**Kick-off: arc welding robot arm for hire**

A rental firm wants a six-axis arc welding robot arm, complete with stand, wire feeder, torch and spool holder. Each unit will go to a new workshop every few weeks and work two shifts there. Hirers will knock the torch into fixtures and leave spatter and grinding dust on everything. The firm's fitters must put units right with hand tools. We plan 3,000 a year, at a works cost under €9,000 without the control cabinet.

What it must do:

- Carry 6 kg at the tool flange, which follows ISO 9409-1-40-4-M6, and also a feeder of up to 10 kg.
- Carry a 20 kg spool (EN ISO 544, S300) of 1.2 mm wire.
- Bring the wrist centre at least 1,250 mm out from the vertical turning axis, and swing through 300° about that axis.
- Weld on tables 800 mm high.
- Turn its first three axes at 210°/s, the fourth and fifth at 420°/s and the sixth at 620°/s.
- Return to a taught point within 0.1 mm.
- Stop when the torch is knocked, before anything bends.

What it must fit:

- The arm also has to work off its stand, on hirers' frames with four M16 threads on a 300 mm square.
- The stand's foot stays within 500 mm square, and the whole unit under 260 kg, the limit of the depots' lifting gear.
- Our existing cabinet supplies 200 V three-phase servo drives for 2,700 W of motors in all.
- The welding source gives 350 A. None of that current may find its way through the arm.

We are a mid-sized machinery maker with our own machining, plate, press, welding, moulding and paint shops. Foundries, forges, extruders, powder-metal firms, electronics assemblers and drive makers supply us under contract.

**Design reasoning**

## Load cases for a rough life

The worst hold is the arm stretched out level. I take the 6 kg as centred 100 mm ahead of the flange and 100 mm off its axis. Link masses are estimates: lower arm 14 kg, elbow 20, forearm 9, wrist 2.5.

- Shoulder (J2): 9.81 × (14×0.29 + 20×0.62 + 9×0.98 + 2.5×1.29 + 6×1.44 + 10×0.58) = 421 N·m.
- Elbow (J3): 9.81 × (20×0.04 + 9×0.4 + 2.5×0.71 + 6×0.86) = 111 N·m.
- Wrist bend (J5): 59 N × 0.224 m + 25 N × 0.05 m for the wrist itself = 14 N·m. J4 sees the same with the wrist bent square.

## Where weight and cables go

| Question | Chosen | Set aside | Why |
|---|---|---|---|
| J3 drive | On the elbow | At the shoulder, with a parallel link | The 6.3 kg motor costs J2 only 36 N·m; a link adds a rod and joints to service |
| Feeder | On the elbow | On the stand | It costs J2 57 N·m, but the wire isn't pushed the length of the arm |
| Torch | Beside a solid wrist | Through a hollow wrist | Ordinary flat reducers serve the cost aim; the price is a limit on J4 |
| J1 motor | Beside the axis | On the axis | The centre is free for cables; outside, 300° round the 362 mm rim would take up 0.95 m of exposed loom |
| Lower arm | Aluminium | Iron with the same walls | A casting of about 9 kg would gain 15 kg in iron and take 43 of the 44 N·m that J2 has to spare |

J2 lies 160 mm ahead of J1. The lower arm is 580 mm, and the forearm 650 mm with a 125 mm offset, so reach is 160 + 580 + √(650² + 125²) = 1,402 mm.

The stand is 600 mm high, which puts J2 at 1,030 mm. With the flange facing down and the contact tip at table height, the wrist centre is at 1,309 mm and still reaches 160 + √(1,242² − 279²) = 1,370 mm.

Stretched out, the arm tips the stand with 421 + 9.81 × 61.5 × 0.16 = 518 N·m about the J1 axis, while 221 kg on a 450 mm foot resist with only 488. The foot must therefore be anchored to the floor in every workshop through its four 22 mm holes, with anchors worked out for J2's hardest stop and the arm's push at the shoulder, 1,030 mm up.

## Six motors within 2,700 W

| Axis | Motor and reduction | Needed, N·m | Rated / peak, N·m | Motor speed at full axis speed |
|---|---|---|---|---|
| J1 | 750 W, 119:1 | 684 to start 56 kg·m² in 0.3 s | 228 / 684 | 4,180 rpm |
| J2 | 1,000 W, 126:1 unit | 421 held | 465 / 1,029 | 4,375 |
| J3 | 550 W, 126:1 unit | 111 held | 260 / 612 | 4,375 |
| J4 | 200 W, 68:1 | 14 | 25 / 56 | 4,790 |
| J5 | 100 W, 68:1 | 14 | 15 / 34 | 4,760 |
| J6 | 100 W, 50:1 | 6 | 11 / 33 | 5,170 |

The large motors are rated to 4,500 rpm and the small ones to 6,000.

J1 to J3 use bought cycloidal reducers, whose own main bearings carry the links. A planetary box with 3 arcminutes of play would let the wrist move 1.1 mm at 1,242 mm. J4 to J6 use strain wave units with crossed rollers. J5 and J6 share one unit and one motor type, and toothed belts under the forearm's side covers drive them. A mitre pair turns J6's drive down to the flange.

Every axis motor has a holding brake and an absolute encoder, so the arm stays up and keeps its position when the power fails.

## Castings that suit 3,000 a year

The lower arm is a closed box with walls of roughly 4 to 8 mm and a covered channel for the conduit. A 14 mm radius at the foot of the channel's slanted mouth eases the stress from J1's starts. I estimate ±52 MPa there, against a fatigue limit near 60.

| Pieces | Material | Process and what it asks |
|---|---|---|
| Stand: foot, column, top | S235 | Laser-cut plate and sawn pipe, welded; top faced afterwards |
| Base | Cast iron | Sand cast; one core for connector box and cable room |
| Turret | Ductile iron | Sand cast in a core package |
| Lower arm, elbow housing | A356-T6 | Sand cast, with cores for the closed rooms |
| Forearm neck, fork, wrist body | A356-T6 | Gravity die cast round sand cores; draft |
| Turret cover, belt covers | A380 | Die cast, thin and even |
| Flat covers, lid, panel, hatch | DC01 on base and turret, 5052 on the links that J2 lifts | Laser cut; hatch rolled to the neck's radius |
| Motor caps | PC-ABS | Injection moulded |
| J1 and J4 gears and pinions | 16MnCr5 | Hobbed, case hardened |
| Wrist shafts | 42CrMo4 | Turned, journals ground |
| Wrist bushes and spacers, cable tube, tool flange | C45 | Turned |
| J4 liner, wrist ring; tool mount, torch bracket | 6061-T6 | Turned; milled or profiled |
| J1 stop, motor plates | S235 | Laser cut |
| Feeder bracket, tray, cable hook | S355 | Cut and bent |
| Sensor holder, feeder insulator | Phenolic laminate | Milled |
| Torch neck, nozzle; shank, tip holder | Copper; brass | Bent or turned |
| Spool holder | S235 | Cut and welded |

Iron stays in the base and turret, where its weight doesn't load J2.

Motors, reducers, bearings, seals, belts, connectors, feeder, shock sensor and torch cable are bought.

## Knocks, overruns and 350 A

A spring-loaded shock sensor with a limit switch carries the torch and opens the stop chain when it is knocked. Two dowels at each face of its holder put the torch back in place after a repair.

The holder is 25 mm of laminate, though its screws and dowels leave under 5 mm between them, and the feeder stands on 20 mm of it, so torch and feeder are insulated from the arm. The sunk tray screws stay 4 mm below the feeder. The wire is live back to its spool, whose hub and guide are plastic. The neck's copper tube, 16 mm outside with a 3 mm wall, has 123 mm²: 2.9 A/mm² at 350 A. The brass tip holder has only 40 mm² at its gas holes, 8.7 A/mm²; its heating must be worked out.

Urethane pads end J2 and J3. Each takes about 50 J, which is J2 without its rotor at 90°/s (½ × 40 kg·m² × 1.57²). A steel block stops J1.

## Leads that twist with the arm

Leads plug into a panel behind the base, make a loose turn under the J1 reducer and rise through a 44 mm bore. A conduit takes those for elbow, forearm, feeder and torch up the lower arm to a junction block on the elbow. The wrist leads pass J4 through a 16 mm bore and coil in the neck. At least 600 mm lies free between grips, so 180° of J4 twists them by at most 300° a metre. Gas passes the arm in its own hose.

## Building and hire-depot repair

1. Weld, face and paint the stand.
2. Join J1 reducer, turret and base; lay the harness while the base is open below, then bolt it down.
3. Add the J1 motor, J2 drive and lower arm, then the elbow with the J4 drive already in it, and the J3 motor.
4. Add neck, fork and wrist. The wrist's shafts come as bench-built cartridges, and shims set the mitre gears.
5. Slide each belt on together with its loose shaft pulley, then tighten it by the motor's slotted plate.
6. Plug in the leads, grease, close the covers, and add feeder, torch and spool holder.

The motors of J2 to J4 have their plugs outside; fitters reach those of the other motors, and the belts, behind screwed covers. A 6 mm pin or a 4 mm key sets each axis to zero.

## Check against the brief

| Target | Verdict |
|---|---|
| 6 kg, with 10 kg feeder | Not shown: by estimated masses and for the stated load position, J2 needs 421 of 465 N·m before the thicker arm wall and the torch cable, J5 14 of 15. Links to be weighed and both sums redone |
| 20 kg S300 spool | Seat provided; 200 N load to be tested |
| Reach 1,250 mm | Met: 1,402 mm |
| Swing 300° | Met: 340° |
| Tables 800 mm high | Met: 1,370 mm of reach with the tip at that height |
| Axis speeds | Within the motors' rpm, but not shown for J2: lifting the stretched arm at 210°/s takes 421 × 3.67 = 1,545 W from 1,000 W, to be checked on the motor's torque curve; J2 and J3 hold rated torque continuously only to 96°/s |
| Return within 0.1 mm | To be tested |
| Stop before damage | To be tested |
| Frame and tool patterns | Met: 18 mm holes on a 300 mm square; four M6 on a 40 mm circle |
| Foot 500 mm square | Met: 450 mm |
| Under 260 kg | Not shown: 221 kg by estimate, 234 by a piece-by-piece sum, 254 with a full spool. To be weighed, and lifted without the spool |
| 200 V, 2,700 W | Met: 2,700 W |
| No welding current in the arm | Not shown: barriers at both ends, but the arc-voltage lead runs from the live power pin through the arm and needs a fuse at the pin; insulation to be tested |
| €9,000 | Not costed; served by the solid wrist, shared wrist drives, cast links and flat covers |
| Two shifts, spatter and dust | Open: lives of reducers, bearings and belts, and seals of covers and plugs, to be worked out |
| Hand-tool repair | Provided for by screwed parts; pressed wrist bearings to be tried |

Weak spots, all open; the rental firm must say whether the first two suit its work:

- The short torch cable limits J4 to about ±105° in the controller, although the bare joint turns ±180°.
- The torch beside the flange makes the controller limit J5 and J6 by each other.
- Above 90°/s at best, J2 depends on controller limits and brakes before it meets a pad. At 210°/s its links alone bring ½ × 40 × 3.67² = 269 J, and those of J3, with 9 kg·m² stretched out, ½ × 9 × 3.67² = 61 J. Either could break a stop and swing the arm into someone, so both axes need buffers, and seats for them, worked out for full speed with the motors' rotors counted in.
- A hard overrun crushes the J1 stop, which must then be renewed. At 210°/s the links alone bring ½ × 56 × 3.67² = 377 J; whether block, pocket and cast lug hold that must be worked out.
- The lower arm's fatigue margin is thin and needs a test. At 60 / 52 = 1.15 a crack could drop the arm on someone, so the wall round the channel's mouth must be thickened to the margin usual for castings; how far has to be worked out, and the weight comes off J2's spare 44 N·m.

The floor anchors, the loads on hirers' frames and the J1 stop aren't yet worked out, and the model that follows doesn't yet have the fuse, the new buffers of J2 and J3 or the thicker arm wall. All must be settled before it is released.

design.py (build123d, millimetres) builds the pieces and their assembly, and ends with product, the parts list, where each made piece names the folder of its shop programs. Part 1 of 5:

FILE: design.py
import math
from collections import namedtuple
from functools import cache

from build123d import *


# ---------------------------------------------------------------- axes
PEDESTAL_H = 600
SHOULDER_X, SHOULDER_Z = -160, 430
ARM_L, ELBOW_OFFSET, FOREARM_L, FLANGE_L = 580, 125, 650, 100
ARM_RISE, FOREARM_RISE, WRIST_BEND = 11.5, 9.5, 74  # the folded pose

BASE = Pos(0, 0, PEDESTAL_H)  # base and turret: origin on the mounting face
ARM = BASE * Pos(SHOULDER_X, 0, SHOULDER_Z) * Rot(0, -ARM_RISE, 0)  # on J2, x toward J3
ELBOW = ARM * Pos(ARM_L, 0, 0) * Rot(0, ARM_RISE + FOREARM_RISE, 0)  # on J3, -x along the forearm
FOREARM = ELBOW * Pos(0, 0, ELBOW_OFFSET)  # on J4, over J3
WRIST = FOREARM * Pos(-FOREARM_L, 0, 0) * Rot(0, 90 - WRIST_BEND, 0)  # on J5, -z toward the flange

# ---------------------------------------------------------------- common sizes
STOCK = 2  # left on cast faces for machining
DRAFT = 1.5
LEAD_IN = 0.5  # chamfer at the mouth of a seat
GRIP = 0.01  # a bored N7 seat is twice this under its bearing ring or pin, a k5 journal half of it over
SLIP = 0.02  # play of the bearing ring that isn't pressed, on a g6 journal or in a G7 seat
PLAY = 0.04  # off the diameter of a pilot or shaft that slips into its bore
PITCH = {3: 0.5, 4: 0.7, 5: 0.8, 6: 1, 8: 1.25, 10: 1.5, 12: 1.75, 14: 2, 16: 2}
CAP_HEAD = {3: (5.5, 2.5), 4: (7, 3), 5: (8.5, 4), 6: (10, 5), 8: (13, 6), 10: (16, 8), 12: (18, 10), 16: (24, 14)}  # ISO 4762: head, key
HEX_HEAD = {10: (16, 6.4), 12: (18, 7.5)}  # ISO 4017: across flats, height
BUTTON_HEAD = {4: (7.6, 2.2, 2.5)}  # ISO 7380: head, height, key
BACKLASH = 0.08  # off the thickness of a tooth
DRILL_POINT = 0.18  # of its diameter, at 140 degrees
CENTRE = [(0, 0)]
CUT = Mode.SUBTRACT


# ---------------------------------------------------------------- sketches
def point(axis, level, u, v):
    """A point at a level along an axis; u and v are the other two coordinates, in the order x, y, z."""
    return Vector({"X": (level, u, v), "Y": (u, level, v), "Z": (u, v, level)}[axis[-1]])


def heading(way):
    return point(way, -1 if way[0] == "-" else 1, 0, 0)


def seat(way, level, at=(0, 0)):
    """The place on a face that looks along way: z stands out of the face."""
    return Plane(point(way, level, *at), x_dir=point(way, 0, 1, 0), z_dir=heading(way)).location


def around(axis, at=(0, 0)):
    return Axis(point(axis, 0, *at), heading(axis))


def circle_of(pcd, count, start=0, at=(0, 0)):
    turns = [math.radians(start + k * 360 / count) for k in range(count)]
    return [(at[0] + pcd / 2 * math.cos(t), at[1] + pcd / 2 * math.sin(t)) for t in turns]


def grid(us, vs):
    return [(u, v) for u in us for v in vs]


def box(u0, u1, v0, v1, r=0):
    return [(u0, v0, r), (u1, v0, r), (u1, v1, r), (u0, v1, r)]


def square(side, r=0, at=(0, 0)):
    return box(at[0] - side / 2, at[0] + side / 2, at[1] - side / 2, at[1] + side / 2, r)


def oblong(a, b, width):
    """A slot with round ends about a and b."""
    r = (Vector(b) - Vector(a)).normalized() * width / 2
    return [(p[0] + s * r.X - t * r.Y, p[1] + s * r.Y + t * r.X, width / 2) for p, s, t in ((a, -1, -1), (b, 1, -1), (b, 1, 1), (a, -1, 1))]


def moved(points, by):
    return [(p[0] + by[0], p[1] + by[1], *p[2:]) for p in points]


def mirrored(half):
    """An outline from its half below the u axis."""
    return half + [(p[0], -p[1], *p[2:]) for p in half[::-1] if p[1]]


def corners(points):
    """Each corner with the directions into and out of it, and its radius (a chamfer, if negative)."""
    flat = [Vector(p[0], p[1]) for p in points]
    for k, p in enumerate(points):
        yield flat[k], (flat[k] - flat[k - 1]).normalized(), (flat[(k + 1) % len(flat)] - flat[k]).normalized(), p[2] if len(p) > 2 else 0


def sketch(points, axis="Z", level=0):
    """The face inside corners (u, v, radius), looking along the axis."""
    runs = []
    for p, a, b, r in corners(points):
        half = math.radians(a.get_angle(b)) / 2
        back = r * math.tan(half) if r > 0 else -r
        crown = [p + (b - a).normalized() * r * (1 / math.cos(half) - 1)] if r > 0 else []
        runs.append([point(axis, level, q.X, q.Y) for q in ([p - a * back, *crown, p + b * back] if r else [p])])
    edges = []
    for run, following in zip(runs, runs[1:] + runs[:1]):
        if len(run) > 1:
            edges.append(Edge.make_three_point_arc(*run) if len(run) == 3 else Edge.make_line(*run))
        if (following[0] - run[-1]).length > 1e-6:
            edges.append(Edge.make_line(run[-1], following[0]))
    face = Face(Wire(edges))
    return face if face.normal_at().dot(heading(axis[-1])) > 0 else -face


def discs(d, at=CENTRE, axis="Z", level=0):
    return [Face(Wire.make_circle(d / 2, Plane(seat(axis[-1], level, p)))) for p in at]


def inset(points, by):
    """The outline moved inward, with its radii kept concentric."""
    sense = math.copysign(1, sum(p[0] * q[1] - p[1] * q[0] for p, q in zip(points, points[1:] + points[:1])))
    moved = []
    for p, a, b, r in corners(points):
        q = p + Vector(-a.Y - b.Y, a.X + b.X) * (sense * by / (1 + a.dot(b)))
        moved.append((q.X, q.Y, max(r - by * math.copysign(1, sense * a.cross(b).Z), 0.5) if r > 0 else r))
    return moved


def section(profile, axis="Z", at=(0, 0)):
    """Half the section of a round body, from corners (radius, level along the axis, corner radius)."""
    radial = point(axis, 0, 1, 0)
    return Plane(point(axis, 0, *at), x_dir=radial, z_dir=radial.cross(heading(axis[-1]))) * sketch(profile)


def ring(bore, outside, low, high, edge=0):
    return [(bore / 2, low), (outside / 2, low, edge), (outside / 2, high, edge), (bore / 2, high)]


def bent(path, t):
    """The section of bent sheet, from its middle line (u, v, inside radius)."""
    sides = []
    for side in (1, -1):
        line = []
        for k, (p, a, b, r) in enumerate(corners(path)):
            a, b = (b, b) if k == 0 else (a, a) if k == len(path) - 1 else (a, b)
            q = p + Vector(-a.Y - b.Y, a.X + b.X) * (side * t / 2 / (1 + a.dot(b)))
            line.append((q.X, q.Y, r and r + t * (side * a.cross(b).Z < 0)))
        sides += line[::side]
    return sides


def boss(points, axis, root, tip, draft=DRAFT, edge=0):
    """A cast or moulded block that narrows from root to tip, with the edge at its tip rounded."""
    with BuildPart() as block:
        loft([sketch(points, axis, root), sketch(inset(points, abs(tip - root) * math.tan(math.radians(draft))), axis, tip)], ruled=True)
        if edge:
            fillet(block.faces().sort_by(around(axis))[-1 if tip > root else 0].edges(), edge)
    return block.part


def lying_round(profile, axis, pull):
    """A cast round whose axis lies on the parting: its ends slope away from it."""
    r, low, high = max(p[0] for p in profile) + 1, min(p[1] for p in profile) + 0.1, max(p[1] for p in profile) - 0.1
    lean = r * math.tan(math.radians(DRAFT))
    plane = Plane((0, 0, 0), x_dir=heading(axis), z_dir=heading(axis).cross(heading(pull)))
    with BuildPart() as body:
        revolve(section(profile, axis), around(axis))
        extrude(plane * sketch(mirrored([(low, 0), (low + lean, -r), (high - lean, -r), (high, 0)])), r, both=True, mode=Mode.INTERSECT)
    return body.part


def blend(part, radius, where=lambda p: True):
    """Rounds the corners that the last feature made with the rest."""
    fillet([edge for edge in part.edges(Select.NEW) if where(edge.center())], radius)


def spur_teeth(module, teeth, level=0):
    """Involute teeth of 20 degrees, the first on the x axis."""
    pitch_r, angle = module * teeth / 2, math.radians(20)
    base_r, root_r, tip_r = pitch_r * math.cos(angle), pitch_r - 1.25 * module, pitch_r + module
    start_r = max(base_r, root_r)

    def flank(r, tooth, side):
        roll = math.acos(base_r / max(r, base_r))
        half = (math.pi * module / 2 - BACKLASH) / (2 * pitch_r) + math.tan(angle) - angle - math.tan(roll) + roll
        turn = 2 * math.pi * tooth / teeth + side * half
        return Vector(r * math.cos(turn), r * math.sin(turn), level)

    edges = []
    for k in range(teeth):
        for side in (-1, 1):
            edges.append(Edge.make_three_point_arc(*(flank(r, k, side) for r in (start_r, pitch_r, tip_r))))
            if start_r > root_r:
                edges.append(Edge.make_line(flank(root_r, k, side), flank(start_r, k, side)))
        edges += [Edge.make_line(flank(tip_r, k, -1), flank(tip_r, k, 1)), Edge.make_line(flank(root_r, k, 1), flank(root_r, k + 1, -1))]
    face = Face(Wire.combine(edges)[0])
    return face if face.normal_at().Z > 0 else -face


# ---------------------------------------------------------------- machined features
# Each is cut from the side "way", from the level "top" to the level "floor" along that axis.
Pocket = namedtuple("Pocket", "name way top floor outline")
Bore = namedtuple("Bore", "name way top floor d at cored fit", defaults=(CENTRE, 0, False))  # fit: H7, with a lead-in
Spigot = namedtuple("Spigot", "name way top floor d outside at fit", defaults=(CENTRE, True))  # a round left standing
Drill = namedtuple("Drill", "name way top floor d at")
Tap = namedtuple("Tap", "name way top floor d at pitch", defaults=(None,))


def cutters(cut):
    """What a feature takes away."""
    out = -1 if cut.way[0] == "-" else 1
    if isinstance(cut, Pocket):
        return [Solid.extrude(sketch(cut.outline, cut.way, cut.floor), heading(cut.way) * abs(cut.top - cut.floor))]
    r = cut.d / 2
    if isinstance(cut, Spigot):
        nose = [(r - LEAD_IN, cut.top), (r, cut.top - out * LEAD_IN)] if cut.fit else [(r, cut.top)]
        profile = [*nose, (r, cut.floor), (cut.outside / 2, cut.floor), (cut.outside / 2, cut.top)]
        return [Solid.revolve(section(profile, cut.way, p), 360, around(cut.way, p)) for p in cut.at]
    if isinstance(cut, Bore):
        mouth = [(r + LEAD_IN, cut.top), (r, cut.top - out * LEAD_IN)] if cut.fit else [(r, cut.top)]
        profile = [*mouth, (r, cut.floor), (0, cut.floor)]
    elif isinstance(cut, Drill):
        profile = [(r, cut.top), (r, cut.floor), (0, cut.floor - out * DRILL_POINT * cut.d)]
    else:
        pitch = cut.pitch or PITCH[cut.d]
        core, end = cut.d - pitch, cut.floor - out * 2 * pitch
        profile = [(r, cut.top), (r, cut.floor), (core / 2, cut.floor), (core / 2, end), (0, end - out * DRILL_POINT * core)]
    tool = Solid.revolve(section([(0, cut.top), *profile], cut.way), 360, around(cut.way))
    return [Pos(point(cut.way, 0, *p)) * tool for p in cut.at]


def machine(cuts, place=Pos()):
    """Cuts the features from the part being built."""
    if cuts:
        add([place * tool for cut in cuts for tool in cutters(cut)], mode=CUT, clean=False)


ZERO_KEY, ZERO_PIN = 4, 6  # an axis is at its zero when the key lies in the slots of both links, or the pin passes both holes


def zero_slot(way, face, a, b, depth=1.5):
    return Pocket("zero slot", way, face, face - depth * sum(heading(way)), oblong(a, b, ZERO_KEY))


def gauge_holes(way, face, at):
    """For the pegs of the block that carries the zero key."""
    return Drill("gauge holes", way, face, face - 3 * sum(heading(way)), 4, at)


def threads(*taps, male=False, place=Pos()):
    def end(tap, level, at):
        return list((place * Pos(point(tap.way, level, *at))).position)

    return [{"male": male, "d": t.d, "pitch": t.pitch or PITCH[t.d], "from": end(t, t.top, p), "to": end(t, t.floor, p)} for t in taps for p in t.at]


# ---------------------------------------------------------------- standard parts
@cache
def make_screw(size):
    standard, thread = size.split(" M")
    d, length = map(int, thread.split("x"))
    with BuildPart() as screw:
        revolve(section([(0, -length), (d / 2, -length, -0.1 * d), (d / 2, 0), (0, 0)]))
        if standard == "ISO4017":
            flats, high = HEX_HEAD[d]
            with BuildSketch():
                RegularPolygon(flats / 2, 6, major_radius=False)
            extrude(amount=high)
        elif standard == "ISO7380":
            head, high, key = BUTTON_HEAD[d]
            revolve(section([(0, 0), (head / 2, 0), (head / 2, 0.15 * high), (0.43 * head, 0.6 * high, d / 2), (0.2 * head, high), (0, high)]))
            with BuildSketch(Plane.XY.offset(high)):
                RegularPolygon(key / 2, 6, major_radius=False)
            extrude(amount=-0.6 * high, mode=CUT)
        else:
            head, key, high = (*CAP_HEAD[d], d) if standard == "ISO4762" else (d, d / 2, 0)
            if high:
                revolve(section([(0, 0), (head / 2, 0), (head / 2, high, -0.1 * d), (0, high)]))
            with BuildSketch(Plane.XY.offset(high)):
                RegularPolygon(key / 2, 6, major_radius=False)
            extrude(amount=-0.55 * d, mode=CUT)
    return screw.part


def make_round(profile, cuts=()):
    """A piece of one turned profile, with its holes and flats."""
    with BuildPart() as piece:
        revolve(section(profile))
        machine(cuts)
    return piece.part


BEARING_698, BEARING_6805, BEARING_6816 = (8, 19, 6), (25, 37, 7), (80, 100, 10)  # bore, outside, width
RING_SHOULDER = 11  # of what bears on the inner ring of a 698


def raceway(bore, outside, width, play=0):
    """The line between a bearing's rings; the row of balls is one rib that runs in the inner ring's groove"""
    r, balls = (bore / 2 + share * (outside - bore) + play for share in (0.16, 0.11))
    low, high = width / 4 - play, 3 * width / 4 + play
    return [(r, 0), (r, low), (balls, low), (balls, high), (r, high), (r, width)]


def make_inner_ring(bore, outside, width):
    return make_round([(bore / 2, 0), *raceway(bore, outside, width), (bore / 2, width)])


def make_outer_ring(bore, outside, width):
    """The outer ring, with balls and seals."""
    return make_round([(outside / 2, 0, -0.3), *raceway(bore, outside, width, 0.05), (outside / 2, width, -0.3)])


WAVE_WASHER, WAVE_WASHER_H = (15.3, 18.6, 0.25), 1  # bore, outside, sheet; 1.55 high when free, it presses with 25 N


def make_wave_washer():
    bore, outside, t = WAVE_WASHER
    lift = [(WAVE_WASHER_H - t) * (1 + math.cos(math.radians(30 * k))) / 2 for k in range(36)]  # three waves
    rims = [Edge.make_spline([(*p, z) for p, z in zip(circle_of(d, 36), lift)], periodic=True) for d in (bore, outside)]
    with BuildPart() as washer:
        extrude(Face.make_surface_from_curves(*rims), amount=t, dir=(0, 0, 1))
    return washer.part


def make_dowel(d, length):
    return make_round([(0, 0), (d / 2, 0, -LEAD_IN), (d / 2, length, -LEAD_IN), (0, length)])


def make_lip_seal(shaft, outside, width):
    """DIN 3760 A; the sprung lip faces the grease, at +z."""
    r, room = shaft / 2, (outside - shaft) / 2
    case = [(0.93, 0), (1, 0.1), (1, 0.9), (0.93, 1), (0.76, 1), (0.72, 0.95), (0.72, 0.28)]
    lip = [(0.3, 0.28), (0.25, 0.42), (0.3, 0.56), (0.3, 0.76), (0.36, 0.8), (0.36, 0.88), (0.3, 0.95), (0.23, 0.95), (0, 0.72), (0.205, 0.28), (0.22, 0)]
    with BuildPart() as seal:
        with BuildSketch(Plane.XZ):
            add(sketch([(r + a * room, b * width) for a, b in case] + [(r + a * width, b * width) for a, b in lip]))
            with Locations((r + 0.34 * width, 0.66 * width)):
                Circle(0.07 * width)
        revolve(axis=Axis.Z)
    return seal.part


O_RING_CORD, O_RING_GROOVE, O_RING_RECESS = 2, 1.6, 1.5  # squeezed 20% in a pilot's groove, 25% under a face
TUBE_RING, J1_CARRIER_RING, J1_MOTOR_RING, CARRIER_RING, J4_MOTOR_RING, J4_OUTPUT_RING, OUTPUT_RING = 50, 85, 90, 58, 45, 32, 21  # bores of the O-rings that lie under a face


def make_o_ring(bore):
    with BuildPart() as seal:
        Torus((bore + O_RING_CORD) / 2, O_RING_CORD / 2)
    return seal.part


def ring_recess(way, level, bore, at=CENTRE, cored=0):
    """It lies inside the screw circle, so that no screw hole passes the O-ring by."""
    return Bore("O-ring recess", way, level, level - O_RING_RECESS * sum(heading(way)), bore + 2 * O_RING_CORD + 1, at, cored)


def ring_groove(d, level):
    """The profile of an O-ring's groove in a pilot."""
    return ring(d - 2 * O_RING_GROOVE, d, level - 1.4, level + 1.4)


KEY_L = {3: 14, 5: 20, 6: 20}  # by its width


def key_outline(width, low, high):
    return box(-width / 2, width / 2, low, high, width / 2)


def make_key(motor):
    """DIN 6885 A, as it lies in the motor's shaft."""
    with BuildPart() as key:
        extrude(sketch(key_outline(motor.key, motor.reach - 2 - KEY_L[motor.key], motor.reach - 2), "X", motor.shaft / 2 - 0.6 * motor.key), motor.key)
    return key.part


PLUG_THREAD = Tap("M10 x 1", "+Z", 0, -8, 10, CENTRE, 1)


def make_grease_plug():
    with BuildPart() as plug:
        revolve(section([(0, -8), (5, -8, -0.5), (5, 0), (7, 0), (7, 3, -0.5), (0, 3)]))
        extrude(sketch(circle_of(5.8, 6), "Z", 3), -5, mode=CUT)
    return plug.part


def grease_outlet(depth):
    """The thread for a drain plug, and the way to it from so deep under the face."""
    return [Tap("drain plug", "+Z", 0, -11, 10, CENTRE, 1), Drill("grease way", "+Z", -11, -depth, 5, CENTRE)]


def make_drain_plug():
    """DIN 906."""
    with BuildPart() as plug:
        revolve(section([(0, -8), (5, -8, -0.5), (5, 0), (0, 0)]))
        extrude(sketch(circle_of(5.8, 6)), -4, mode=CUT)
    return plug.part


SEALING_RING_T = 1  # DIN 7603 A


def make_sealing_ring(d):
    return make_round(ring(d + 0.2, d + 4, 0, SEALING_RING_T))


def make_thin_nut(d):
    with BuildPart() as nut:
        with BuildSketch():
            RegularPolygon(HEX_HEAD[d][0] / 2, 6, major_radius=False)
            Circle(d / 2, mode=CUT)
        extrude(amount=d / 2)
    return nut.part


TERMINAL_T, TERMINAL_L, TERMINAL_BARREL = 0.8, 15, 4  # DIN 46234, for M6


def make_ring_terminal():
    """Its barrel lies along x."""
    r = TERMINAL_BARREL / 2
    with BuildPart() as terminal:
        extrude(discs(12), TERMINAL_T)
        extrude(sketch(box(0, 10.8, -1.7, 1.7)), TERMINAL_T)
        revolve(section(ring(2.3, 2 * r - 0.1, 10.2, TERMINAL_L), "X", (0, r)), around("X", (0, r)))
        Hole(3.2)
    return terminal.part


PAD_D, PAD_H = 30, 18
PAD_STUD = Tap("stud", "+Z", 0, -10, 8, CENTRE)
OVERRUN = 1.5  # the pads meet their anvils so many degrees beyond the range


def make_stop_pad():
    r, end = PAD_STUD.d / 2, PAD_STUD.floor
    return make_round([(0, end), (r, end, -0.6), (r, 0), (PAD_D / 2, 0), (PAD_D / 2, PAD_H, 2), (0, PAD_H)])


Post = namedtuple("Post", "d flats length")


def post_threads(post):
    """Its stud, and the thread in its top."""
    return Tap("stud", "+Z", 0, -post.d - 2, post.d, CENTRE), Tap("screw", "+Z", post.length, post.length - 12, post.d, CENTRE)


def make_hexagon_post(post):
    stud, tap = post_threads(post)
    with BuildPart() as spacer:
        with BuildSketch():
            RegularPolygon(post.flats / 2, 6, major_radius=False)
        extrude(amount=post.length)
        extrude(discs(stud.d), stud.floor)
        machine([tap])
    return spacer.part


def make_grommet(bore, hole, sheet):
    a, b = bore / 2, hole / 2
    return make_round([(a, -sheet - 2), (b + 2, -sheet - 2, 1), (b + 2, -sheet), (b, -sheet), (b, 0), (b + 2, 0), (b + 2, 2, 1), (a, 2)])


def make_oblong_grommet(hole, wall, leads=()):
    """Open, or with a thick skin that is pierced for each lead (diameter, place) and grips it."""
    with BuildPart() as grommet:
        extrude(sketch(hole), -wall)
        extrude([sketch(inset(hole, -2), "Z", level) for level in (0, -wall - 2)], 2)
        extrude([discs(d, [at])[0] for d, at in leads] or sketch(inset(hole, 2)), wall + 2, both=True, mode=CUT)
    return grommet.part


def make_cable_bush(hole):
    """Two barbs hold it in the tube."""
    r = hole / 2
    return make_round([(r - 1, -8), (r - 0.2, -8), (r + 0.3, -5.5), (r - 0.1, -5.5), (r + 0.3, -3), (r, -3), (r, 0), (r + 1.5, 0), (r + 1.5, 1.5), (r - 1, 1.5, 1)])


Plug = namedtuple("Plug", "wide thick long")
LARGE_PLUG, SMALL_PLUG = Plug(14, 12, 16), Plug(8, 10, 12)


def make_plug(plug):
    """What stands out of its socket, with the latch that also keys it; the lead leaves along z."""
    with BuildPart() as housing:
        extrude(sketch(box(-plug.wide / 2, plug.wide / 2, -plug.thick / 2, plug.thick / 2, 1.5)), plug.long)
        extrude(sketch([(0, 1), (plug.thick / 2 + 0.8, 1), (plug.thick / 2 + 2, plug.long - 3), (0, plug.long - 3)], "X"), 1.5, both=True)
    return housing.part


# ---------------------------------------------------------------- AC servo motors: flange on z = 0, shaft up
Motor = namedtuple("Motor", "side notch flange pilot pcd screw shaft reach key stator brake encoder rotor")
J1_MOTOR = Motor(100, 33, 10, 95, 115, 8, 16, 32, 5, 74, 32, 18, 52)
J2_MOTOR = Motor(130, 42, 12, 110, 145, 8, 22, 40, 6, 98, 40, 22, 70)
J3_MOTOR = J2_MOTOR._replace(stator=76)
WRIST_MOTOR = Motor(60, 20, 6, 50, 70, 5, 8, 25, 0, 44, 24, 16, 28)
J4_MOTOR = WRIST_MOTOR._replace(key=3, stator=62, brake=28, encoder=18)
MOTOR_PILOT_H = 3
HUB_BORE, SHAFT_FLAT = 8 + SLIP, 3.5  # of what sits on the wrist's shafts, and their flats from the axis
CAP_SCREWS = [(-31, 54), (54, 30), (31, -54), (-54, -30)]
CAP_TAPS = Tap("cap screws", "-Z", -J2_MOTOR.brake, 10 - J2_MOTOR.brake, 4, [(-u, v) for u, v in CAP_SCREWS])


def cross(half, notch, r):
    """A square with its corners let in for the flange screws."""
    quarter = [(half, notch, r), (notch, notch, r), (notch, half, r)]
    return [(u * c - v * s, u * s + v * c, r) for c, s in ((1, 0), (0, 1), (-1, 0), (0, -1)) for u, v, r in quarter]


def motor_bolts(motor, at=(0, 0)):
    return circle_of(motor.pcd, 4, 45, at)


def make_stator(motor):
    """Flange, wound stator and end shields with their bearings."""
    with BuildPart() as stator:
        extrude(sketch(square(motor.side, motor.side / 14)), -motor.flange)
        extrude(sketch(cross(motor.side / 2 - 1, motor.notch, motor.side / 22)), -motor.stator)
        revolve(section([(0, 0), ((motor.pilot - PLAY) / 2, 0), ((motor.pilot - PLAY) / 2, MOTOR_PILOT_H, -LEAD_IN), (0, MOTOR_PILOT_H)]))
        extrude(discs(1.1 * motor.screw, motor_bolts(motor)), -motor.flange, mode=CUT)
        revolve(section(ring(0, motor.rotor + 1, 8 - motor.stator, -motor.flange - 2)), mode=CUT)
        Hole(motor.shaft / 2 + 0.03)
    return stator.part


def socket_half(motor):
    return 0.4 * motor.notch + 6


def socket_face(motor):
    return motor.side / 2 - 1 + motor.side / 15


def make_brake(motor):
    """The spring-applied brake behind the stator; it carries the sockets for power and encoder."""
    with BuildPart() as brake:
        extrude(sketch(cross(motor.side / 2 - 0.5, motor.notch, motor.side / 22)), -motor.brake)
        extrude(sketch(box(-socket_half(motor), socket_half(motor), 4 - motor.brake, -4, 3), "Y", -socket_face(motor)), motor.side / 15)
        Hole(motor.shaft / 2 + 0.03)
        if motor.side == J2_MOTOR.side:
            machine([CAP_TAPS])
    return brake.part


def make_encoder(motor):
    r = min(motor.side / 2 - 2, 32)
    return make_round([(0, -motor.encoder), (r, -motor.encoder, 4), (r, 0), (motor.shaft / 2 + 0.5, 0), (motor.shaft / 2 + 0.5, -9), (0, -9)])


def shaft_tap(motor):
    return Tap("end screw", "+Z", motor.reach, motor.reach - 16, motor.key, CENTRE)


def make_rotor(motor):
    with BuildPart() as rotor:
        revolve(section(ring(0, motor.shaft - 0.02, -motor.stator - motor.brake - 8, motor.reach, -LEAD_IN)))
        revolve(section(ring(0, motor.rotor, 8.1 - motor.stator, -motor.flange - 2.1)))
        if motor.key:
            add(make_key(motor), mode=CUT)
            machine([shaft_tap(motor)])
    return rotor.part


# ---------------------------------------------------------------- cycloidal reducers: carrier face on z = 0
Cycloid = namedtuple("Cycloid", "carrier bore pinion body flange low high length case_taps carrier_taps")
J1_REDUCER = Cycloid(156, 72, 80, 182, 222, 26, 46, 71, Drill("case screws", "+Z", 46, 26, 11, circle_of(204, 8, 22.5)), Tap("carrier screws", "-Z", 0, 18, 10, circle_of(125, 8, 22.5)))
J2_REDUCER = Cycloid(118, 42, 30, 136, 159, 19, 37, 65, Tap("case screws", "+Z", 37, 22, 6, circle_of(148, 16, 11.25)), Tap("carrier screws", "-Z", 0, 18, 10, circle_of(90, 9)))
J3_REDUCER = Cycloid(94, 42, 30, 113, 133, 19, 37, 62, Tap("case screws", "+Z", 37, 22, 5, circle_of(123, 16, 11.25)), Tap("carrier screws", "-Z", 0, 16, 8, circle_of(78, 9)))
O_RING_RISE, CASE_PILOT = 6, 12  # above the case's flange
CRANK_GEARS = (44, 52)  # where the input meshes
JOINT_WALL = 25  # between motor and carrier at J2 and J3
SLEEVE_TOP = 73  # of J1's hollow input
SLEEVE_TAPS = Tap("gear screws", "+Z", SLEEVE_TOP + 2, SLEEVE_TOP - 8, 4, circle_of(63, 6))
TUBE_D = 50
INPUT_SEAL = (40, 52, 7)
GALLERY_D, GALLERY_DEPTH, DRAIN_DEPTH = 54, 9, 5.5  # between carrier and input seal: grease that has crossed the reducer leaves here
INPUT_SEAL_FLOOR = GALLERY_DEPTH + INPUT_SEAL[2]  # under the carrier's face


def make_cycloid_case(unit):
    with BuildPart() as case:
        revolve(section(ring(unit.carrier + 0.1, unit.body - PLAY, 6, unit.high + CASE_PILOT, -1)))
        revolve(section(ring(unit.body - 4, unit.flange, unit.low, unit.high, -LEAD_IN)))
        revolve(section(ring(0, unit.carrier + 8.1, 15.95, unit.high + 4.05)), mode=CUT)  # races of the two main bearings
        revolve(section(ring_groove(unit.body, unit.high + O_RING_RISE)), mode=CUT)
        machine([unit.case_taps])
    return case.part


def make_cycloid_carrier(unit):
    """The carrier with its cranks and lobed discs."""
    with BuildPart() as carrier:
        revolve(section(ring(unit.bore + 0.1, unit.carrier - PLAY, 0, unit.length, -1)))
        revolve(section(ring(unit.carrier - 4, unit.carrier + 8, 16, unit.high + 4)))
        revolve(section(ring(0, unit.bore + 2, *CRANK_GEARS)))
        revolve(section(ring(0, unit.pinion + 0.1, CRANK_GEARS[0] - 0.1, CRANK_GEARS[1] + 0.1)), mode=CUT)
        extrude(discs(7, circle_of(unit.bore + 5, 3, 60)), unit.length, mode=CUT)  # the grease's ways between the cranks
        machine([unit.carrier_taps])
    return carrier.part


def make_input_sleeve():
    with BuildPart() as sleeve:
        revolve(section(ring(TUBE_D + 4, J1_REDUCER.bore - PLAY, 20, SLEEVE_TOP + 2, -LEAD_IN)))
        revolve(section(ring(TUBE_D + 4, J1_REDUCER.pinion, *CRANK_GEARS)))
        machine([SLEEVE_TAPS])
    return sleeve.part


def make_input_gear():
    """The input gear of J2 or J3, bored and keywayed for the motor."""
    motor, r = J2_MOTOR, INPUT_SEAL[0] / 2
    with BuildPart() as gear:
        revolve(section([(motor.shaft / 2, -19), (r, -19, -1.5), (r, 22, -3), (0, 22), (0, motor.reach - JOINT_WALL), (motor.shaft / 2, motor.reach - JOINT_WALL)]))
        revolve(section(ring(0, motor.shaft, 20, CRANK_GEARS[0])))
        revolve(section(ring(0, J2_REDUCER.pinion, *CRANK_GEARS, -LEAD_IN)))
        Hole(3.3)
        extrude(sketch(box(0, motor.shaft / 2 + 2.8, -motor.key / 2, motor.key / 2), "Z", -19), motor.reach - JOINT_WALL + 19, mode=CUT)
    return gear.part


# ---------------------------------------------------------------- strain wave units: seat on z = 0, output up
HOLLOW_BODY, HOLLOW_DEPTH, HOLLOW_OUT_D, HOLLOW_OUT_Z, HOLLOW_IN_D, HOLLOW_IN_Z, HOLLOW_BORE = 74, 25.5, 62, 19, 34, -31.5, 21
HOLLOW_RING_Z = -5
HOLLOW_HOLES = Drill("flange screws", "+Z", 8, 0, 3.5, circle_of(84, 12))
HOLLOW_OUT_TAPS = Tap("output screws", "+Z", HOLLOW_OUT_Z, HOLLOW_OUT_Z - 6, 4, circle_of(46, 8))
HOLLOW_IN_TAPS = Tap("input screws", "-Z", HOLLOW_IN_Z, HOLLOW_IN_Z + 4.5, 3, circle_of(27.5, 6))


def make_hollow_housing():
    with BuildPart() as housing:
        revolve(section(ring(26.1, HOLLOW_BODY - PLAY, -HOLLOW_DEPTH, HOLLOW_OUT_Z - 4, -0.8)))
        revolve(section(ring(70, 95, 0, HOLLOW_HOLES.top)))
        revolve(section(ring(0, HOLLOW_OUT_D + 0.1, 2.2, HOLLOW_OUT_Z)), mode=CUT)
        revolve(section(ring(0, HOLLOW_OUT_D + 4.1, 5.95, 11.05)), mode=CUT)  # race of the crossed rollers
        revolve(section(ring_groove(HOLLOW_BODY, HOLLOW_RING_Z)), mode=CUT)
        machine([HOLLOW_HOLES])
    return housing.part


def make_hollow_output():
    with BuildPart() as output:
        revolve(section(ring(26.9, HOLLOW_OUT_D - PLAY, 2.3, HOLLOW_OUT_Z, -LEAD_IN)))
        revolve(section(ring(56, HOLLOW_OUT_D + 4, 6, 11)))
        machine([HOLLOW_OUT_TAPS])
    return output.part


def make_hollow_input():
    with BuildPart() as shaft:
        revolve(section(ring(HOLLOW_BORE, 26, HOLLOW_IN_Z, HOLLOW_OUT_Z - 1)))
        revolve(section(ring(HOLLOW_BORE, HOLLOW_IN_D - PLAY, HOLLOW_IN_Z, -HOLLOW_DEPTH - 0.1)))
        extrude(discs(3, HOLLOW_IN_TAPS.at, "Z", HOLLOW_IN_Z), 4.5, mode=CUT)
    return shaft.part


FLAT_BODY, FLAT_DEPTH, FLAT_FLANGE, FLAT_OUT_D, FLAT_OUT_Z = 62, 18, 78, 50, 12
FLAT_HOLES = Drill("flange screws", "+Z", 6, 0, 3.4, circle_of(70, 8, 22.5))
FLAT_OUT_TAPS = Tap("output screws", "+Z", FLAT_OUT_Z, 3, 4, circle_of(38, 8))
BUSH_D, FLAT_PILOT_FLOOR, FLAT_RING_Z, GENERATOR_D = 25, 3.5, -4, 42
FLAT_DOWEL_TURN = 22.5  # the output's dowel hole lies midway between two of its screws


def make_flat_housing():
    with BuildPart() as housing:
        revolve(section(ring(20.1, FLAT_BODY - PLAY, -FLAT_DEPTH, 8, -LEAD_IN)))
        revolve(section(ring(58, FLAT_FLANGE, 0, FLAT_HOLES.top)))
        revolve(section(ring(0, FLAT_OUT_D + 0.1, 0.4, FLAT_OUT_Z)), mode=CUT)
        revolve(section(ring(0, FLAT_OUT_D + 4.1, 1.95, 6.05)), mode=CUT)  # race of the crossed rollers
        revolve(section(ring(0, GENERATOR_D + 0.1, -FLAT_DEPTH, -2)), mode=CUT)  # the flexspline's open cup
        revolve(section(ring_groove(FLAT_BODY, FLAT_RING_Z)), mode=CUT)
        machine([FLAT_HOLES])
    return housing.part


def make_flat_output():
    with BuildPart() as output:
        revolve(section(ring(16, FLAT_OUT_D - PLAY, 0.5, FLAT_OUT_Z, -LEAD_IN)))
        revolve(section(ring(46, FLAT_OUT_D + 4, 2, 6)))
        machine([Bore("pilot", "+Z", FLAT_OUT_Z, FLAT_PILOT_FLOOR, BUSH_D, fit=True), FLAT_OUT_TAPS])
        machine([Bore("dowel hole", "+Z", FLAT_OUT_Z, 4, 6, circle_of(40, 1, -90 - FLAT_DOWEL_TURN), fit=True)])
    return output.part


def bore_flat(level):
    """The flat in a hub's bore."""
    return sketch(box(SHAFT_FLAT + PLAY / 2, 4.5, -2.5, 2.5), "Z", level)


def make_wave_generator():
    with BuildPart() as generator:
        revolve(section(ring(HUB_BORE, 20, -FLAT_DEPTH, 0)))
        revolve(section(ring(16, GENERATOR_D, -14, -6, -LEAD_IN)))
        extrude(bore_flat(-FLAT_DEPTH), 8)
    return generator.part


# ---------------------------------------------------------------- belts, pulleys and mitre gears
BELT_PITCH, BELT_W, BELT_LAND, BELT_BACK, BELT_TOOTH = 3, 6, 0.38, 0.85, 1.15  # HTD 3M
SMALL_PULLEY, LARGE_PULLEY, J5_BELT, J6_BELT = 24, 32, 160, 211  # teeth
PULLEY_HUB, PULLEY_FACE, PULLEY_FLANGE = 8, 7, 2
PULLEY_MID = PULLEY_HUB + 1 + PULLEY_FACE / 2
PULLEY_NOSE, PULLEY_WEB, PULLEY_RECESS = 6, 13.5, 11  # an end screw clamps what lies between the first two
CLAMP_HUB_D, CLAMP_HUB_END, HUB_SLIT, HUB_SEAT = 22, -3, 1, -3.5
PULLEY_TAP = Tap("clamp screw", "-Y", HUB_SLIT / 2, 10, 3, [(7, 2)])
MITRE_TEETH, MITRE_R, MITRE_TOE, MITRE_BACK = 20, 10, 7.5, 20  # module 1


def pitch_radius(teeth):
    return teeth * BELT_PITCH / (2 * math.pi)


def belt_centres(belt, first, second):
    free, step = (belt - (first + second) / 2) * BELT_PITCH, pitch_radius(first) - pitch_radius(second)
    return (free + math.sqrt(free**2 - 8 * step**2)) / 4


def pulley_rim(teeth):
    """The teeth between their two flanges."""
    r, low = pitch_radius(teeth) - BELT_LAND, PULLEY_HUB + 1
    high = low + PULLEY_FACE
    with BuildPart() as rim:
        revolve(section([(HUB_BORE / 2, PULLEY_HUB), (r + PULLEY_FLANGE, PULLEY_HUB), (r + PULLEY_FLANGE, low), (r, low), (r, high), (r + PULLEY_FLANGE, high), (r + PULLEY_FLANGE, high + 1), (HUB_BORE / 2, high + 1)]))
        with BuildSketch(Plane.XY.offset(low)):
            with PolarLocations(r - 0.3, teeth):
                Circle(0.95)
        extrude(amount=PULLEY_FACE, mode=CUT)
    return rim.part


def make_pulley(teeth):
    """For a shaft's end: its nose bears on the inner ring, and the end screw lies in its recess."""
    with BuildPart() as pulley:
        add(pulley_rim(teeth))
        revolve(section(ring(HUB_BORE, RING_SHOULDER, PULLEY_NOSE, PULLEY_HUB)))
        extrude(discs(PULLEY_RECESS, level=PULLEY_WEB), PULLEY_FACE, mode=CUT)
        extrude(bore_flat(PULLEY_HUB), PULLEY_WEB - PULLEY_HUB)
    return pulley.part


def make_motor_pulley():
    """A slit runs along its hub, and one across it frees the two jaws."""
    r, jaws = CLAMP_HUB_D / 2, PULLEY_HUB - HUB_SLIT
    with BuildPart() as pulley:
        add(pulley_rim(SMALL_PULLEY))
        revolve(section(ring(HUB_BORE, CLAMP_HUB_D, CLAMP_HUB_END, PULLEY_HUB)))
        extrude(sketch(box(-8, r + 1, -HUB_SLIT / 2, HUB_SLIT / 2), "Z", CLAMP_HUB_END), jaws - CLAMP_HUB_END, mode=CUT)
        extrude(sketch(box(-3, r + 1, -r - 1, r + 1), "Z", jaws), HUB_SLIT, mode=CUT)
        machine([Bore("screw seat", "-Y", -r, HUB_SEAT, 6, PULLEY_TAP.at), Bore("screw hole", "-Y", HUB_SEAT, 0, 3.4, PULLEY_TAP.at), PULLEY_TAP])
    return pulley.part


def make_belt(teeth, first, second):
    """Round a pulley at the origin and one along x."""
    span, r1, r2 = belt_centres(teeth, first, second), pitch_radius(first), pitch_radius(second)
    lean = math.asin((r1 - r2) / span)

    def run(s, h, side=1):
        return (r1 + h) * math.sin(lean) + s * math.cos(lean), side * ((r1 + h) * math.cos(lean) - s * math.sin(lean))

    def loop(h):
        a, b, c, d = run(0, h), run(span * math.cos(lean), h), run(span * math.cos(lean), h, -1), run(0, h, -1)
        return Face(Wire([Edge.make_line(a, b), Edge.make_three_point_arc(b, (span + r2 + h, 0), c), Edge.make_line(c, d), Edge.make_three_point_arc(d, (-r1 - h, 0), a)]))

    tooth = [(-1.1, 0), (-0.45, -BELT_LAND - BELT_TOOTH), (0.45, -BELT_LAND - BELT_TOOTH), (1.1, 0)]
    with BuildPart() as belt:
        extrude(loop(BELT_BACK), BELT_W / 2, both=True)
        extrude(loop(-BELT_LAND), BELT_W / 2, both=True, mode=CUT)
        extrude([sketch([run(s + u, h, side) for u, h in tooth], "Z", -BELT_W / 2) for side in (1, -1) for s in range(9, int(span) - 7, BELT_PITCH)], BELT_W)
    return belt.part


def make_mitre_gear():
    """Its pitch cone's apex is the origin, its hub points up."""
    flank = [(-1.3, 0.78), (0, 0.68), (0.5, 0.52), (0.95, 0.28)]  # height over the pitch cone, half thickness
    heel = [Vector(MITRE_R + h * math.sqrt(0.5), side * w, MITRE_R - h * math.sqrt(0.5)) for side in (1, -1) for h, w in flank[::side]]
    with BuildPart() as tooth:
        loft([Face(Wire.make_polygon([p * f for p in heel])) for f in (0.7, 1)], ruled=True)
    bore = HUB_BORE / 2
    with BuildPart() as gear:
        revolve(section([(bore, MITRE_TOE), (6.33, MITRE_TOE), (9.3, 11), (8, 12.3), (8, MITRE_BACK), (bore, MITRE_BACK)]))
        with PolarLocations(0, MITRE_TEETH):
            add(tooth.part)
        extrude(bore_flat(MITRE_TOE), 10)
    return gear.part


# ---------------------------------------------------------------- pedestal
BASE_BOLTS = grid((-150, 150), (-150, 150))
PLATE_T, TOP_SIDE, COLUMN_D, COLUMN_WALL = 16, 380, 324, 6  # DN 300 pipe
FOOT_SIDE, ANCHOR_D, ANCHORS, VENT_D = 450, 22, grid((-190, 190), (-190, 190)), 260
TOP_TAPS = Tap("robot bolts", "+Z", PLATE_T, -4, 16, BASE_BOLTS)
TOP_ISLAND, TOP_DRAINS = 120, Drill("drain holes", "+Z", PLATE_T + STOCK, -1, 6.5, grid((-45, 45), (-45, 45)))  # left unfaced under the hollow base


def make_plate(outline, t, holes=(), windows=(), cuts=()):
    """Flat sheet on z = 0; holes are (diameter, places)."""
    with BuildPart() as plate:
        extrude(sketch(outline), t)
        for d, at in holes:
            extrude(discs(d, at), t, mode=CUT)
        for window in windows:
            extrude(sketch(window), t, mode=CUT)
        machine(cuts)
    return plate.part


def make_pedestal_top(machined=True):
    """It is faced and tapped after welding, so that the iron base lies flat."""
    with BuildPart() as top:
        extrude(sketch(square(TOP_SIDE, 3)), PLATE_T if machined else PLATE_T + STOCK)
        extrude(sketch(square(TOP_ISLAND)), PLATE_T + STOCK)
        machine([TOP_DRAINS, TOP_TAPS] * machined)
    return top.part


def make_pedestal_foot():
    return make_plate(square(FOOT_SIDE, 10), PLATE_T, [(ANCHOR_D, ANCHORS), (VENT_D, CENTRE)])


def make_pedestal_column():
    return make_round(ring(COLUMN_D - 2 * COLUMN_WALL, COLUMN_D, PLATE_T, PEDESTAL_H - PLATE_T))


# ---------------------------------------------------------------- base
BARREL_R, BARREL_H, BARREL_BORE_R = 158, 149, 146
RIM_R, RIM_LOW = 181, 152
COLLAR_R, COLLAR_Z = 156, 146  # where the turret overhangs the barrel, under its rim
RUN_GAP = 2  # between base and turret, whose faces are machined there
DECK_LOW, DECK_TOP = 30, 44  # carries J1 over the cable room
FOOT_T, WASHER_SEAT, GUSSET_H = 22, 21, 62
FOOT = mirrored([(120, -54, 3), (209, -41, 14), (239, -15, 16)])  # along its diagonal
FOOT_HOLLOW = mirrored([(135, -44, 12), (255, -30, 8)])
GUSSET_SLOPE = [(140, GUSSET_H + 2), (203, FOOT_T + STOCK), (260, FOOT_T + STOCK), (260, GUSSET_H + 2)]
BOX_END, BOX_HALF, BOX_H, LID_Z = 268, 121, 130, 152
LID = box(186, 264, -102, 102, 5)
LID_PAD, LID_OPENING = box(184, 266, -104, 104, 6), box(197, 253, -90, 90, 10)
LID_SCREWS = grid((192, 258), (-96, 96))
INDEX_LUG, J1_ZERO_TURN = box(161, 190, -103, -88, 3), -28.5
J1_STOP_LUG = mirrored([(150, -8, 3), (190, -14, 3)])  # tied to barrel, roof and lid pad, and splayed to meet the stop flat
PANEL_WINDOW = box(-104, 104, 16, 114, 10)
PANEL_SCREWS = grid((-110, 110), (14, 66, 116))
EARTH_BOLT, EARTH_BOSS = [(208, 32)], box(196, 220, -4, 44, 11)  # for the installer's earth lead
BASE_EARTH = [(-62, 42)]  # the post for the harness's earth lead
CABLE_WAY, LANE_Z, RELIEF_X, RELIEF_T = box(-45, 45, 8, DECK_LOW - 3, 5), 14, 142, 10  # from the connector box to under the deck
# Each lead has a service loop in the connector box, which lets the panel out by 130, and a loose turn under the deck, which winds and unwinds with J1
Lane = namedtuple("Lane", "d y loop radius turn")  # y: in the strain relief; loop: its x, its far side and its top; radius and turn: under the deck
LANES = {
    2: Lane(5, -38, (171, -80, 50), 132, 315), 1: Lane(8, -29, (179, -80, 68), 123, 305), 9: Lane(6, -20, (187, -84, 64), 114, 295),
    3: Lane(8, -11, (195, -80, 68), 105, 250), 5: Lane(10, 0, (205, -80, 88), 94, 245), 6: Lane(8, 11, (215, -80, 86), 83, 210),
    4: Lane(7, 21, (224, -80, 66), 73, 165), 7: Lane(7, 30, (229, 100, 112), 64, 125), 8: Lane(4, 38, (222, 100, 112), 56, 50),
}
TURN_Z = 9
TUBE_SCREWS = circle_of(66, 4, 45)
BOARD_X, BOARD_AT, BOARD_SIZE, BOARD_T = 163, (0, 78), (100, 46), 1.6
BOARD_HOLES, BATTERY_HEADER, ENCODER_HEADER = grid((-45, 45), (-18, 18)), -34, 30
BOARD_POSTS = moved(BOARD_HOLES, BOARD_AT)
DRAINS = Drill("drain holes", "+Z", DECK_TOP + 3, DECK_LOW - 3, 6.5, grid((-85, 85), (-85, 85)))
GREASE_WAY_AT, GREASE_WAY_Y, DRAIN_PLUG_Y = (0, (DECK_LOW + DECK_TOP) / 2), 33, BARREL_R - 1.5  # J1's grease drains through the deck
GREASE_WAY = [
    Tap("drain plug", "+Y", BARREL_R, BARREL_R - 12, 10, [GREASE_WAY_AT], 1),
    Drill("grease way", "+Y", BARREL_R - 12, 82, 8, [GREASE_WAY_AT]),
    Drill("grease way", "+Y", 82, GREASE_WAY_Y, 5, [GREASE_WAY_AT]),
]

BASE_CUTS = [
    Pocket("mounting face", "-Z", -STOCK, 0, box(-215, 305, -215, 215, 45)),
    Bore("screw seat under the deck", "-Z", DECK_LOW - STOCK, DECK_LOW, 150),
    ring_recess("-Z", DECK_LOW, TUBE_RING),
    Bore("cable tube seat", "-Z", DECK_LOW + O_RING_RECESS, DECK_TOP + 4, TUBE_D, fit=True),
    Drill("carrier screws", "-Z", DECK_LOW, DECK_TOP + 4, 11, J1_REDUCER.carrier_taps.at),
    Tap("cable tube screws", "-Z", DECK_LOW, DECK_LOW + 7.5, 5, TUBE_SCREWS),
    Bore("carrier seat", "+Z", DECK_TOP + 3, DECK_TOP, J1_REDUCER.carrier, cored=TUBE_D, fit=True),
    ring_recess("+Z", DECK_TOP, J1_CARRIER_RING, cored=TUBE_D),
    Drill("into the grease way", "+Z", DECK_TOP - O_RING_RECESS, GREASE_WAY_AT[1] - 1, 6, [(0, GREASE_WAY_Y)]),
    Pocket("lid seat", "+Z", LID_Z + STOCK, LID_Z, inset(LID_PAD, -20)),
    Bore("stop lug's top", "+Z", LID_Z + STOCK, RIM_LOW - RUN_GAP, 2 * RIM_R + 9, cored=2 * COLLAR_R),
    Bore("barrel's top", "+Z", RIM_LOW - RUN_GAP, COLLAR_Z - RUN_GAP, 2 * COLLAR_R + 6, cored=2 * BARREL_BORE_R),
    Tap("lid screws", "+Z", LID_Z, LID_Z - 10, 4, LID_SCREWS),
    zero_slot("+Z", BARREL_H - 1, *[circle_of(d, 1, J1_ZERO_TURN)[0] for d in (358, 408)], depth=3),
    gauge_holes("+Z", BARREL_H - 1, [(166, -98), (180, -91)]),
    Bore("washer seats", "+Z", FOOT_T + STOCK + 1, WASHER_SEAT, 34, BASE_BOLTS),
    Bore("bolt holes", "+Z", WASHER_SEAT, -0.5, 18, BASE_BOLTS),
    Pocket("panel seat", "+X", BOX_END + STOCK, BOX_END, box(-140, 140, -15, 145, 25)),
    Tap("panel screws", "+X", BOX_END, BOX_END - 9, 4, PANEL_SCREWS),
    Bore("board and earth seats", "+X", BOARD_X + STOCK, BOARD_X, 16, BOARD_POSTS + BASE_EARTH),
    Tap("earth screw", "+X", BOARD_X, BOARD_X - 11, 6, BASE_EARTH),
    Tap("board screws", "+X", BOARD_X, BOARD_X - 8, 3, BOARD_POSTS),
    Bore("earth bolt seat", "-Y", -BOX_HALF - 1, 2 - BOX_HALF, 22, EARTH_BOLT),
    Tap("earth bolt", "-Y", 2 - BOX_HALF, 16 - BOX_HALF, 10, EARTH_BOLT),
]


@cache
def base_skin():
    with BuildPart() as foot:
        add(boss(FOOT, "Z", -STOCK, GUSSET_H))
        extrude(sketch(GUSSET_SLOPE, "Y"), 60, both=True, mode=CUT)
        add(boss(FOOT_HOLLOW, "Z", GUSSET_H + 2, FOOT_T + STOCK, draft=8), mode=CUT)
    with BuildPart() as skin:
        revolve(section([(0, -STOCK), (BARREL_R, -STOCK), (BARREL_R - 4, BARREL_H, 2), (0, BARREL_H)]))
        extrude(sketch([(-BOX_HALF, -STOCK), (BOX_HALF, -STOCK), (BOX_HALF - 3.5, BOX_H, 10), (3.5 - BOX_HALF, BOX_H, 10)], "X"), BOX_END + STOCK)
        blend(skin, 12, lambda p: p.Z > 0)
        with PolarLocations(0, 2, 135, 180):
            add(foot.part)
        blend(skin, 4, lambda p: p.Z > 0)
        with PolarLocations(0, 2, -45, 180):
            add(foot.part)
        add(boss(LID_PAD, "Z", BOX_H - 4, LID_Z + STOCK))
        blend(skin, 2)
        add(boss(INDEX_LUG, "Z", BOX_H - 4, BARREL_H - 1))
        add(boss(J1_STOP_LUG, "Z", BOX_H - 4, RIM_LOW - RUN_GAP + STOCK))
    return skin.part


def base_well():
    """The reducer's room, which the pattern leaves in the sand."""
    top = COLLAR_Z - RUN_GAP + STOCK
    return make_round([(0, DECK_TOP + 3), (BARREL_BORE_R - 3, DECK_TOP + 3, 8), (BARREL_BORE_R + 1, top), (COLLAR_R + 1, top), (COLLAR_R + 2, BARREL_H + 8), (0, BARREL_H + 8)])


@cache
def base_room():
    """The connector box, and the cable room under the deck."""
    with BuildPart() as room:
        add(boss(box(10 - BOX_HALF, BOX_HALF - 10, 8, BOX_H - 9, 14), "X", 110, BOX_END - 10, draft=0, edge=4))
        extrude(discs(2 * BARREL_R - 6), BOX_H, mode=CUT)
        extrude(discs(13, BOARD_POSTS + BASE_EARTH, "X", 130), BOARD_X + STOCK - 130, mode=CUT)
        extrude(sketch(EARTH_BOSS, "Y", -BOX_HALF), 24, mode=CUT)
        extrude(sketch(CABLE_WAY, "X", 120), 45)
        revolve(section([(0, -6), (BARREL_BORE_R - 2, -6), (BARREL_BORE_R - 4, DECK_LOW - STOCK, 8), (0, DECK_LOW - STOCK)]))
        extrude(sketch(PANEL_WINDOW, "X", BOX_END - 15), 30)
        extrude(sketch(LID_OPENING, "Z", BOX_H - 15), 45)
    return room.part


def make_base():
    with BuildPart() as base:
        add(base_skin())
        add(base_well(), mode=CUT)
        add(base_room(), mode=CUT)
        machine([DRAINS, *GREASE_WAY, *BASE_CUTS])
    return base.part


def make_strain_relief():
    """Squeezed into the cable way, it grips each lead, so that J1's twist doesn't reach the sockets."""
    return make_plate(inset(CABLE_WAY, -1.5), RELIEF_T, [(lane.d, [(lane.y, LANE_Z)]) for lane in LANES.values()])


COVER_T, PANEL_T = 2, 3
STANDOFF_HOLE, STANDOFF_L = 4.2, 8
BATTERY_AT, BATTERY_HOLES = (225, -54), [(0, -29), (0, 29)]
BATTERY_POSTS = [(BATTERY_AT[0] + u, BATTERY_AT[1] + v) for u, v in BATTERY_HOLES]
MAIN_SOCKETS, ROUND_SOCKETS, GAS_INLET = [(82, 76), (38, 76)], [(-68, 90), (-6, 84)], [(-6, 54)]
MAIN_SOCKET_HOLES, ROUND_SOCKET_HOLES = grid((-14, 14), (-31, 31)), grid((-13, 13), (-13, 13))
SOCKET_SCREWS = [(y + u, z + v) for sockets, holes in ((MAIN_SOCKETS, MAIN_SOCKET_HOLES), (ROUND_SOCKETS, ROUND_SOCKET_HOLES)) for y, z in sockets for u, v in holes]
PANEL_TAPS = [Tap("socket screws", "+Z", PANEL_T, -1, 3, SOCKET_SCREWS), Tap("gas inlet", "+Z", PANEL_T, -2, 10, GAS_INLET, 1)]


def make_box_lid():
    return make_plate(LID, COVER_T, [(4.5, LID_SCREWS), (STANDOFF_HOLE, BATTERY_POSTS)])


def make_connector_panel(tapped=True):
    windows = [box(y - 12, y + 12, z - 25, z + 25, 2) for y, z in MAIN_SOCKETS]
    return make_plate(box(-117, 117, 4, 126, 8), PANEL_T, [(4.5, PANEL_SCREWS), (24, ROUND_SOCKETS)], windows, PANEL_TAPS * tapped)


def make_main_socket(signal=False):
    """The power socket has 21 thick pins; the signal socket has 40 thin ones and its key in another corner."""
    with BuildPart() as socket:
        extrude(sketch(box(-19, 19, -36, 36, 3)), 3)
        extrude(sketch(box(-15, 15, -27, 27, 4)), 14)
        extrude(sketch(box(-11.5, 11.5, -24.5, 24.5, 2)), -18)
        side = -12 if signal else 12
        extrude(sketch([(-side, -24, 2), (side, -24, 2), (side, 24, -6), (-side, 24, 2)], "Z", 14), -9, mode=CUT)
        extrude(discs(1, grid((-6, -2, 2, 6), range(-18, 19, 4)), "Z", 5) if signal else discs(2, grid((-6, 0, 6), range(-18, 19, 6)), "Z", 5), 6)
        extrude(discs(3.4, MAIN_SOCKET_HOLES), 3, mode=CUT)
    return socket.part


def make_round_socket(poles, keys):
    with BuildPart() as socket:
        extrude(sketch(square(34, 3)), 3)
        revolve(section([(0, -16), (11.5, -16), (11.5, 0), (13, 0), (13, 13, -1), (10.5, 13), (10.5, 5), (0, 5)]))
        extrude([Rot(0, 0, turn) * sketch(box(-1, 1, 9, 11), "Z", 5) for turn in keys], 8)
        extrude(discs(1.6, circle_of(12, poles), "Z", 5), 6)
        extrude(discs(3.4, ROUND_SOCKET_HOLES), 3, mode=CUT)
    return socket.part


def make_gas_inlet():
    with BuildPart() as fitting:
        revolve(section([(0, -18), (3.5, -18), (3.5, -8), (5, -8), (5, 0), (6.5, 0), (6.5, 37), (5, 37), (5, 39), (7.5, 39), (7.5, 42, 1), (0, 42)]))
        extrude(sketch(circle_of(17, 6)), 8)
        Hole(2.5)
    return fitting.part


def make_standoff():
    return make_round(ring(3, STANDOFF_HOLE, 0, STANDOFF_L))


def make_backup_board():
    return make_plate(box(-BOARD_SIZE[0] / 2, BOARD_SIZE[0] / 2, -BOARD_SIZE[1] / 2, BOARD_SIZE[1] / 2), BOARD_T, [(3.2, BOARD_HOLES)])


def make_battery_pack():
    with BuildPart() as pack:
        extrude(sketch(box(-8, 8, -33, 33, 4)), BOARD_T)
        extrude(sketch(box(-23, 23, 0, 16, 7), "Y"), 25, both=True)
        extrude(discs(3.2, BATTERY_HOLES), BOARD_T, mode=CUT)
    return pack.part


# ---------------------------------------------------------------- J1 drive
J1_MODULE, CENTRE_TEETH, J1_PINION_TEETH, J1_UNIT_RATIO = 1.25, 110, 30, 32.54
J1_MOTOR_AT = (J1_MODULE * (CENTRE_TEETH + J1_PINION_TEETH) / 2, 0)
FLOOR_Z, GEAR_ROOF, J1_PLUG_AT = 150, 132, (16, -44)
J1_PILOT_FLOOR = FLOOR_Z - MOTOR_PILOT_H - O_RING_RECESS
TUBE_SEAL, TUBE_BORE, TUBE_FOOT, TUBE_TOP = (TUBE_D, 72, 8), 44, DECK_LOW - 6, FLOOR_Z + 5
CABLE_TUBE = [(TUBE_BORE / 2, TUBE_FOOT, -1), (39, TUBE_FOOT, -LEAD_IN), (39, DECK_LOW), ((TUBE_D - PLAY) / 2, DECK_LOW), ((TUBE_D - PLAY) / 2, TUBE_TOP, -1), (TUBE_BORE / 2, TUBE_TOP, -1)]
CABLE_TUBE_CUTS = [Drill("screw holes", "-Z", TUBE_FOOT, DECK_LOW + 0.5, 5.5, TUBE_SCREWS)]
CENTRE_TIP, J1_PINION_TIP = J1_MODULE * (CENTRE_TEETH + 2) / 2, J1_MODULE * (J1_PINION_TEETH + 2) / 2
CENTRE_GEAR = [(27, 2), (36, 2), (36, 0, -LEAD_IN), (CENTRE_TIP, 0), (CENTRE_TIP, 12), (38, 12), (38, 7), (27, 7)]
CENTRE_GEAR_CUTS = [Drill("screw holes", "+Z", 7, 1.5, 4.5, SLEEVE_TAPS.at)]
J1_PINION = [(8, 6, -LEAD_IN), (15, 6, -LEAD_IN), (15, 20), (J1_PINION_TIP, 20), (J1_PINION_TIP, 34), (8, 34, -LEAD_IN)]  # from the motor's flange
J1_KEYWAY = 10.3
J1_PINION_TAP = Tap("set screw", "+X", 15, 7, 5, [(0, 15)])


def make_gear(blank, module, teeth, cuts, keyway=None):
    tip = module * (teeth + 2) / 2
    low, high = (p[1] for p in blank if p[0] == tip)
    with BuildPart() as gear:
        revolve(section([(min(p[0], tip - 2.4 * module), *p[1:]) for p in blank]))
        extrude(spur_teeth(module, teeth, low) - discs(2 * tip - 5.2 * module, level=low)[0], high - low)
        if keyway:
            extrude(sketch(keyway), high, mode=CUT)
        machine(cuts)
    return gear.part


def make_cable_tube():
    return make_round(CABLE_TUBE, CABLE_TUBE_CUTS)


def make_centre_gear():
    return make_gear(CENTRE_GEAR, J1_MODULE, CENTRE_TEETH, CENTRE_GEAR_CUTS)


def make_j1_pinion():
    return make_gear(J1_PINION, J1_MODULE, J1_PINION_TEETH, [J1_PINION_TAP], box(0, J1_KEYWAY, -J1_MOTOR.key / 2, J1_MOTOR.key / 2))


# ---------------------------------------------------------------- turret
RIM_TOP, TURRET_WALL, TURRET_TOP, HUMP_TOP, STEP_TOP = 176, 8, 280, 300, 243
HUB_R, HUB_Z = 114, DECK_TOP + J1_REDUCER.high
DISH = [(0, HUB_Z - STOCK), (HUB_R, HUB_Z - STOCK), (HUB_R + 2, GEAR_ROOF + 2, 4), (141, GEAR_ROOF + 2, 3), (141.5, COLLAR_Z - STOCK, 2),
        (COLLAR_R + STOCK, COLLAR_Z - STOCK), (COLLAR_R + STOCK + 0.5, RIM_LOW - STOCK, 2), (RIM_R, RIM_LOW - STOCK), (RIM_R - 0.6, RIM_TOP, 5), (0, RIM_TOP)]
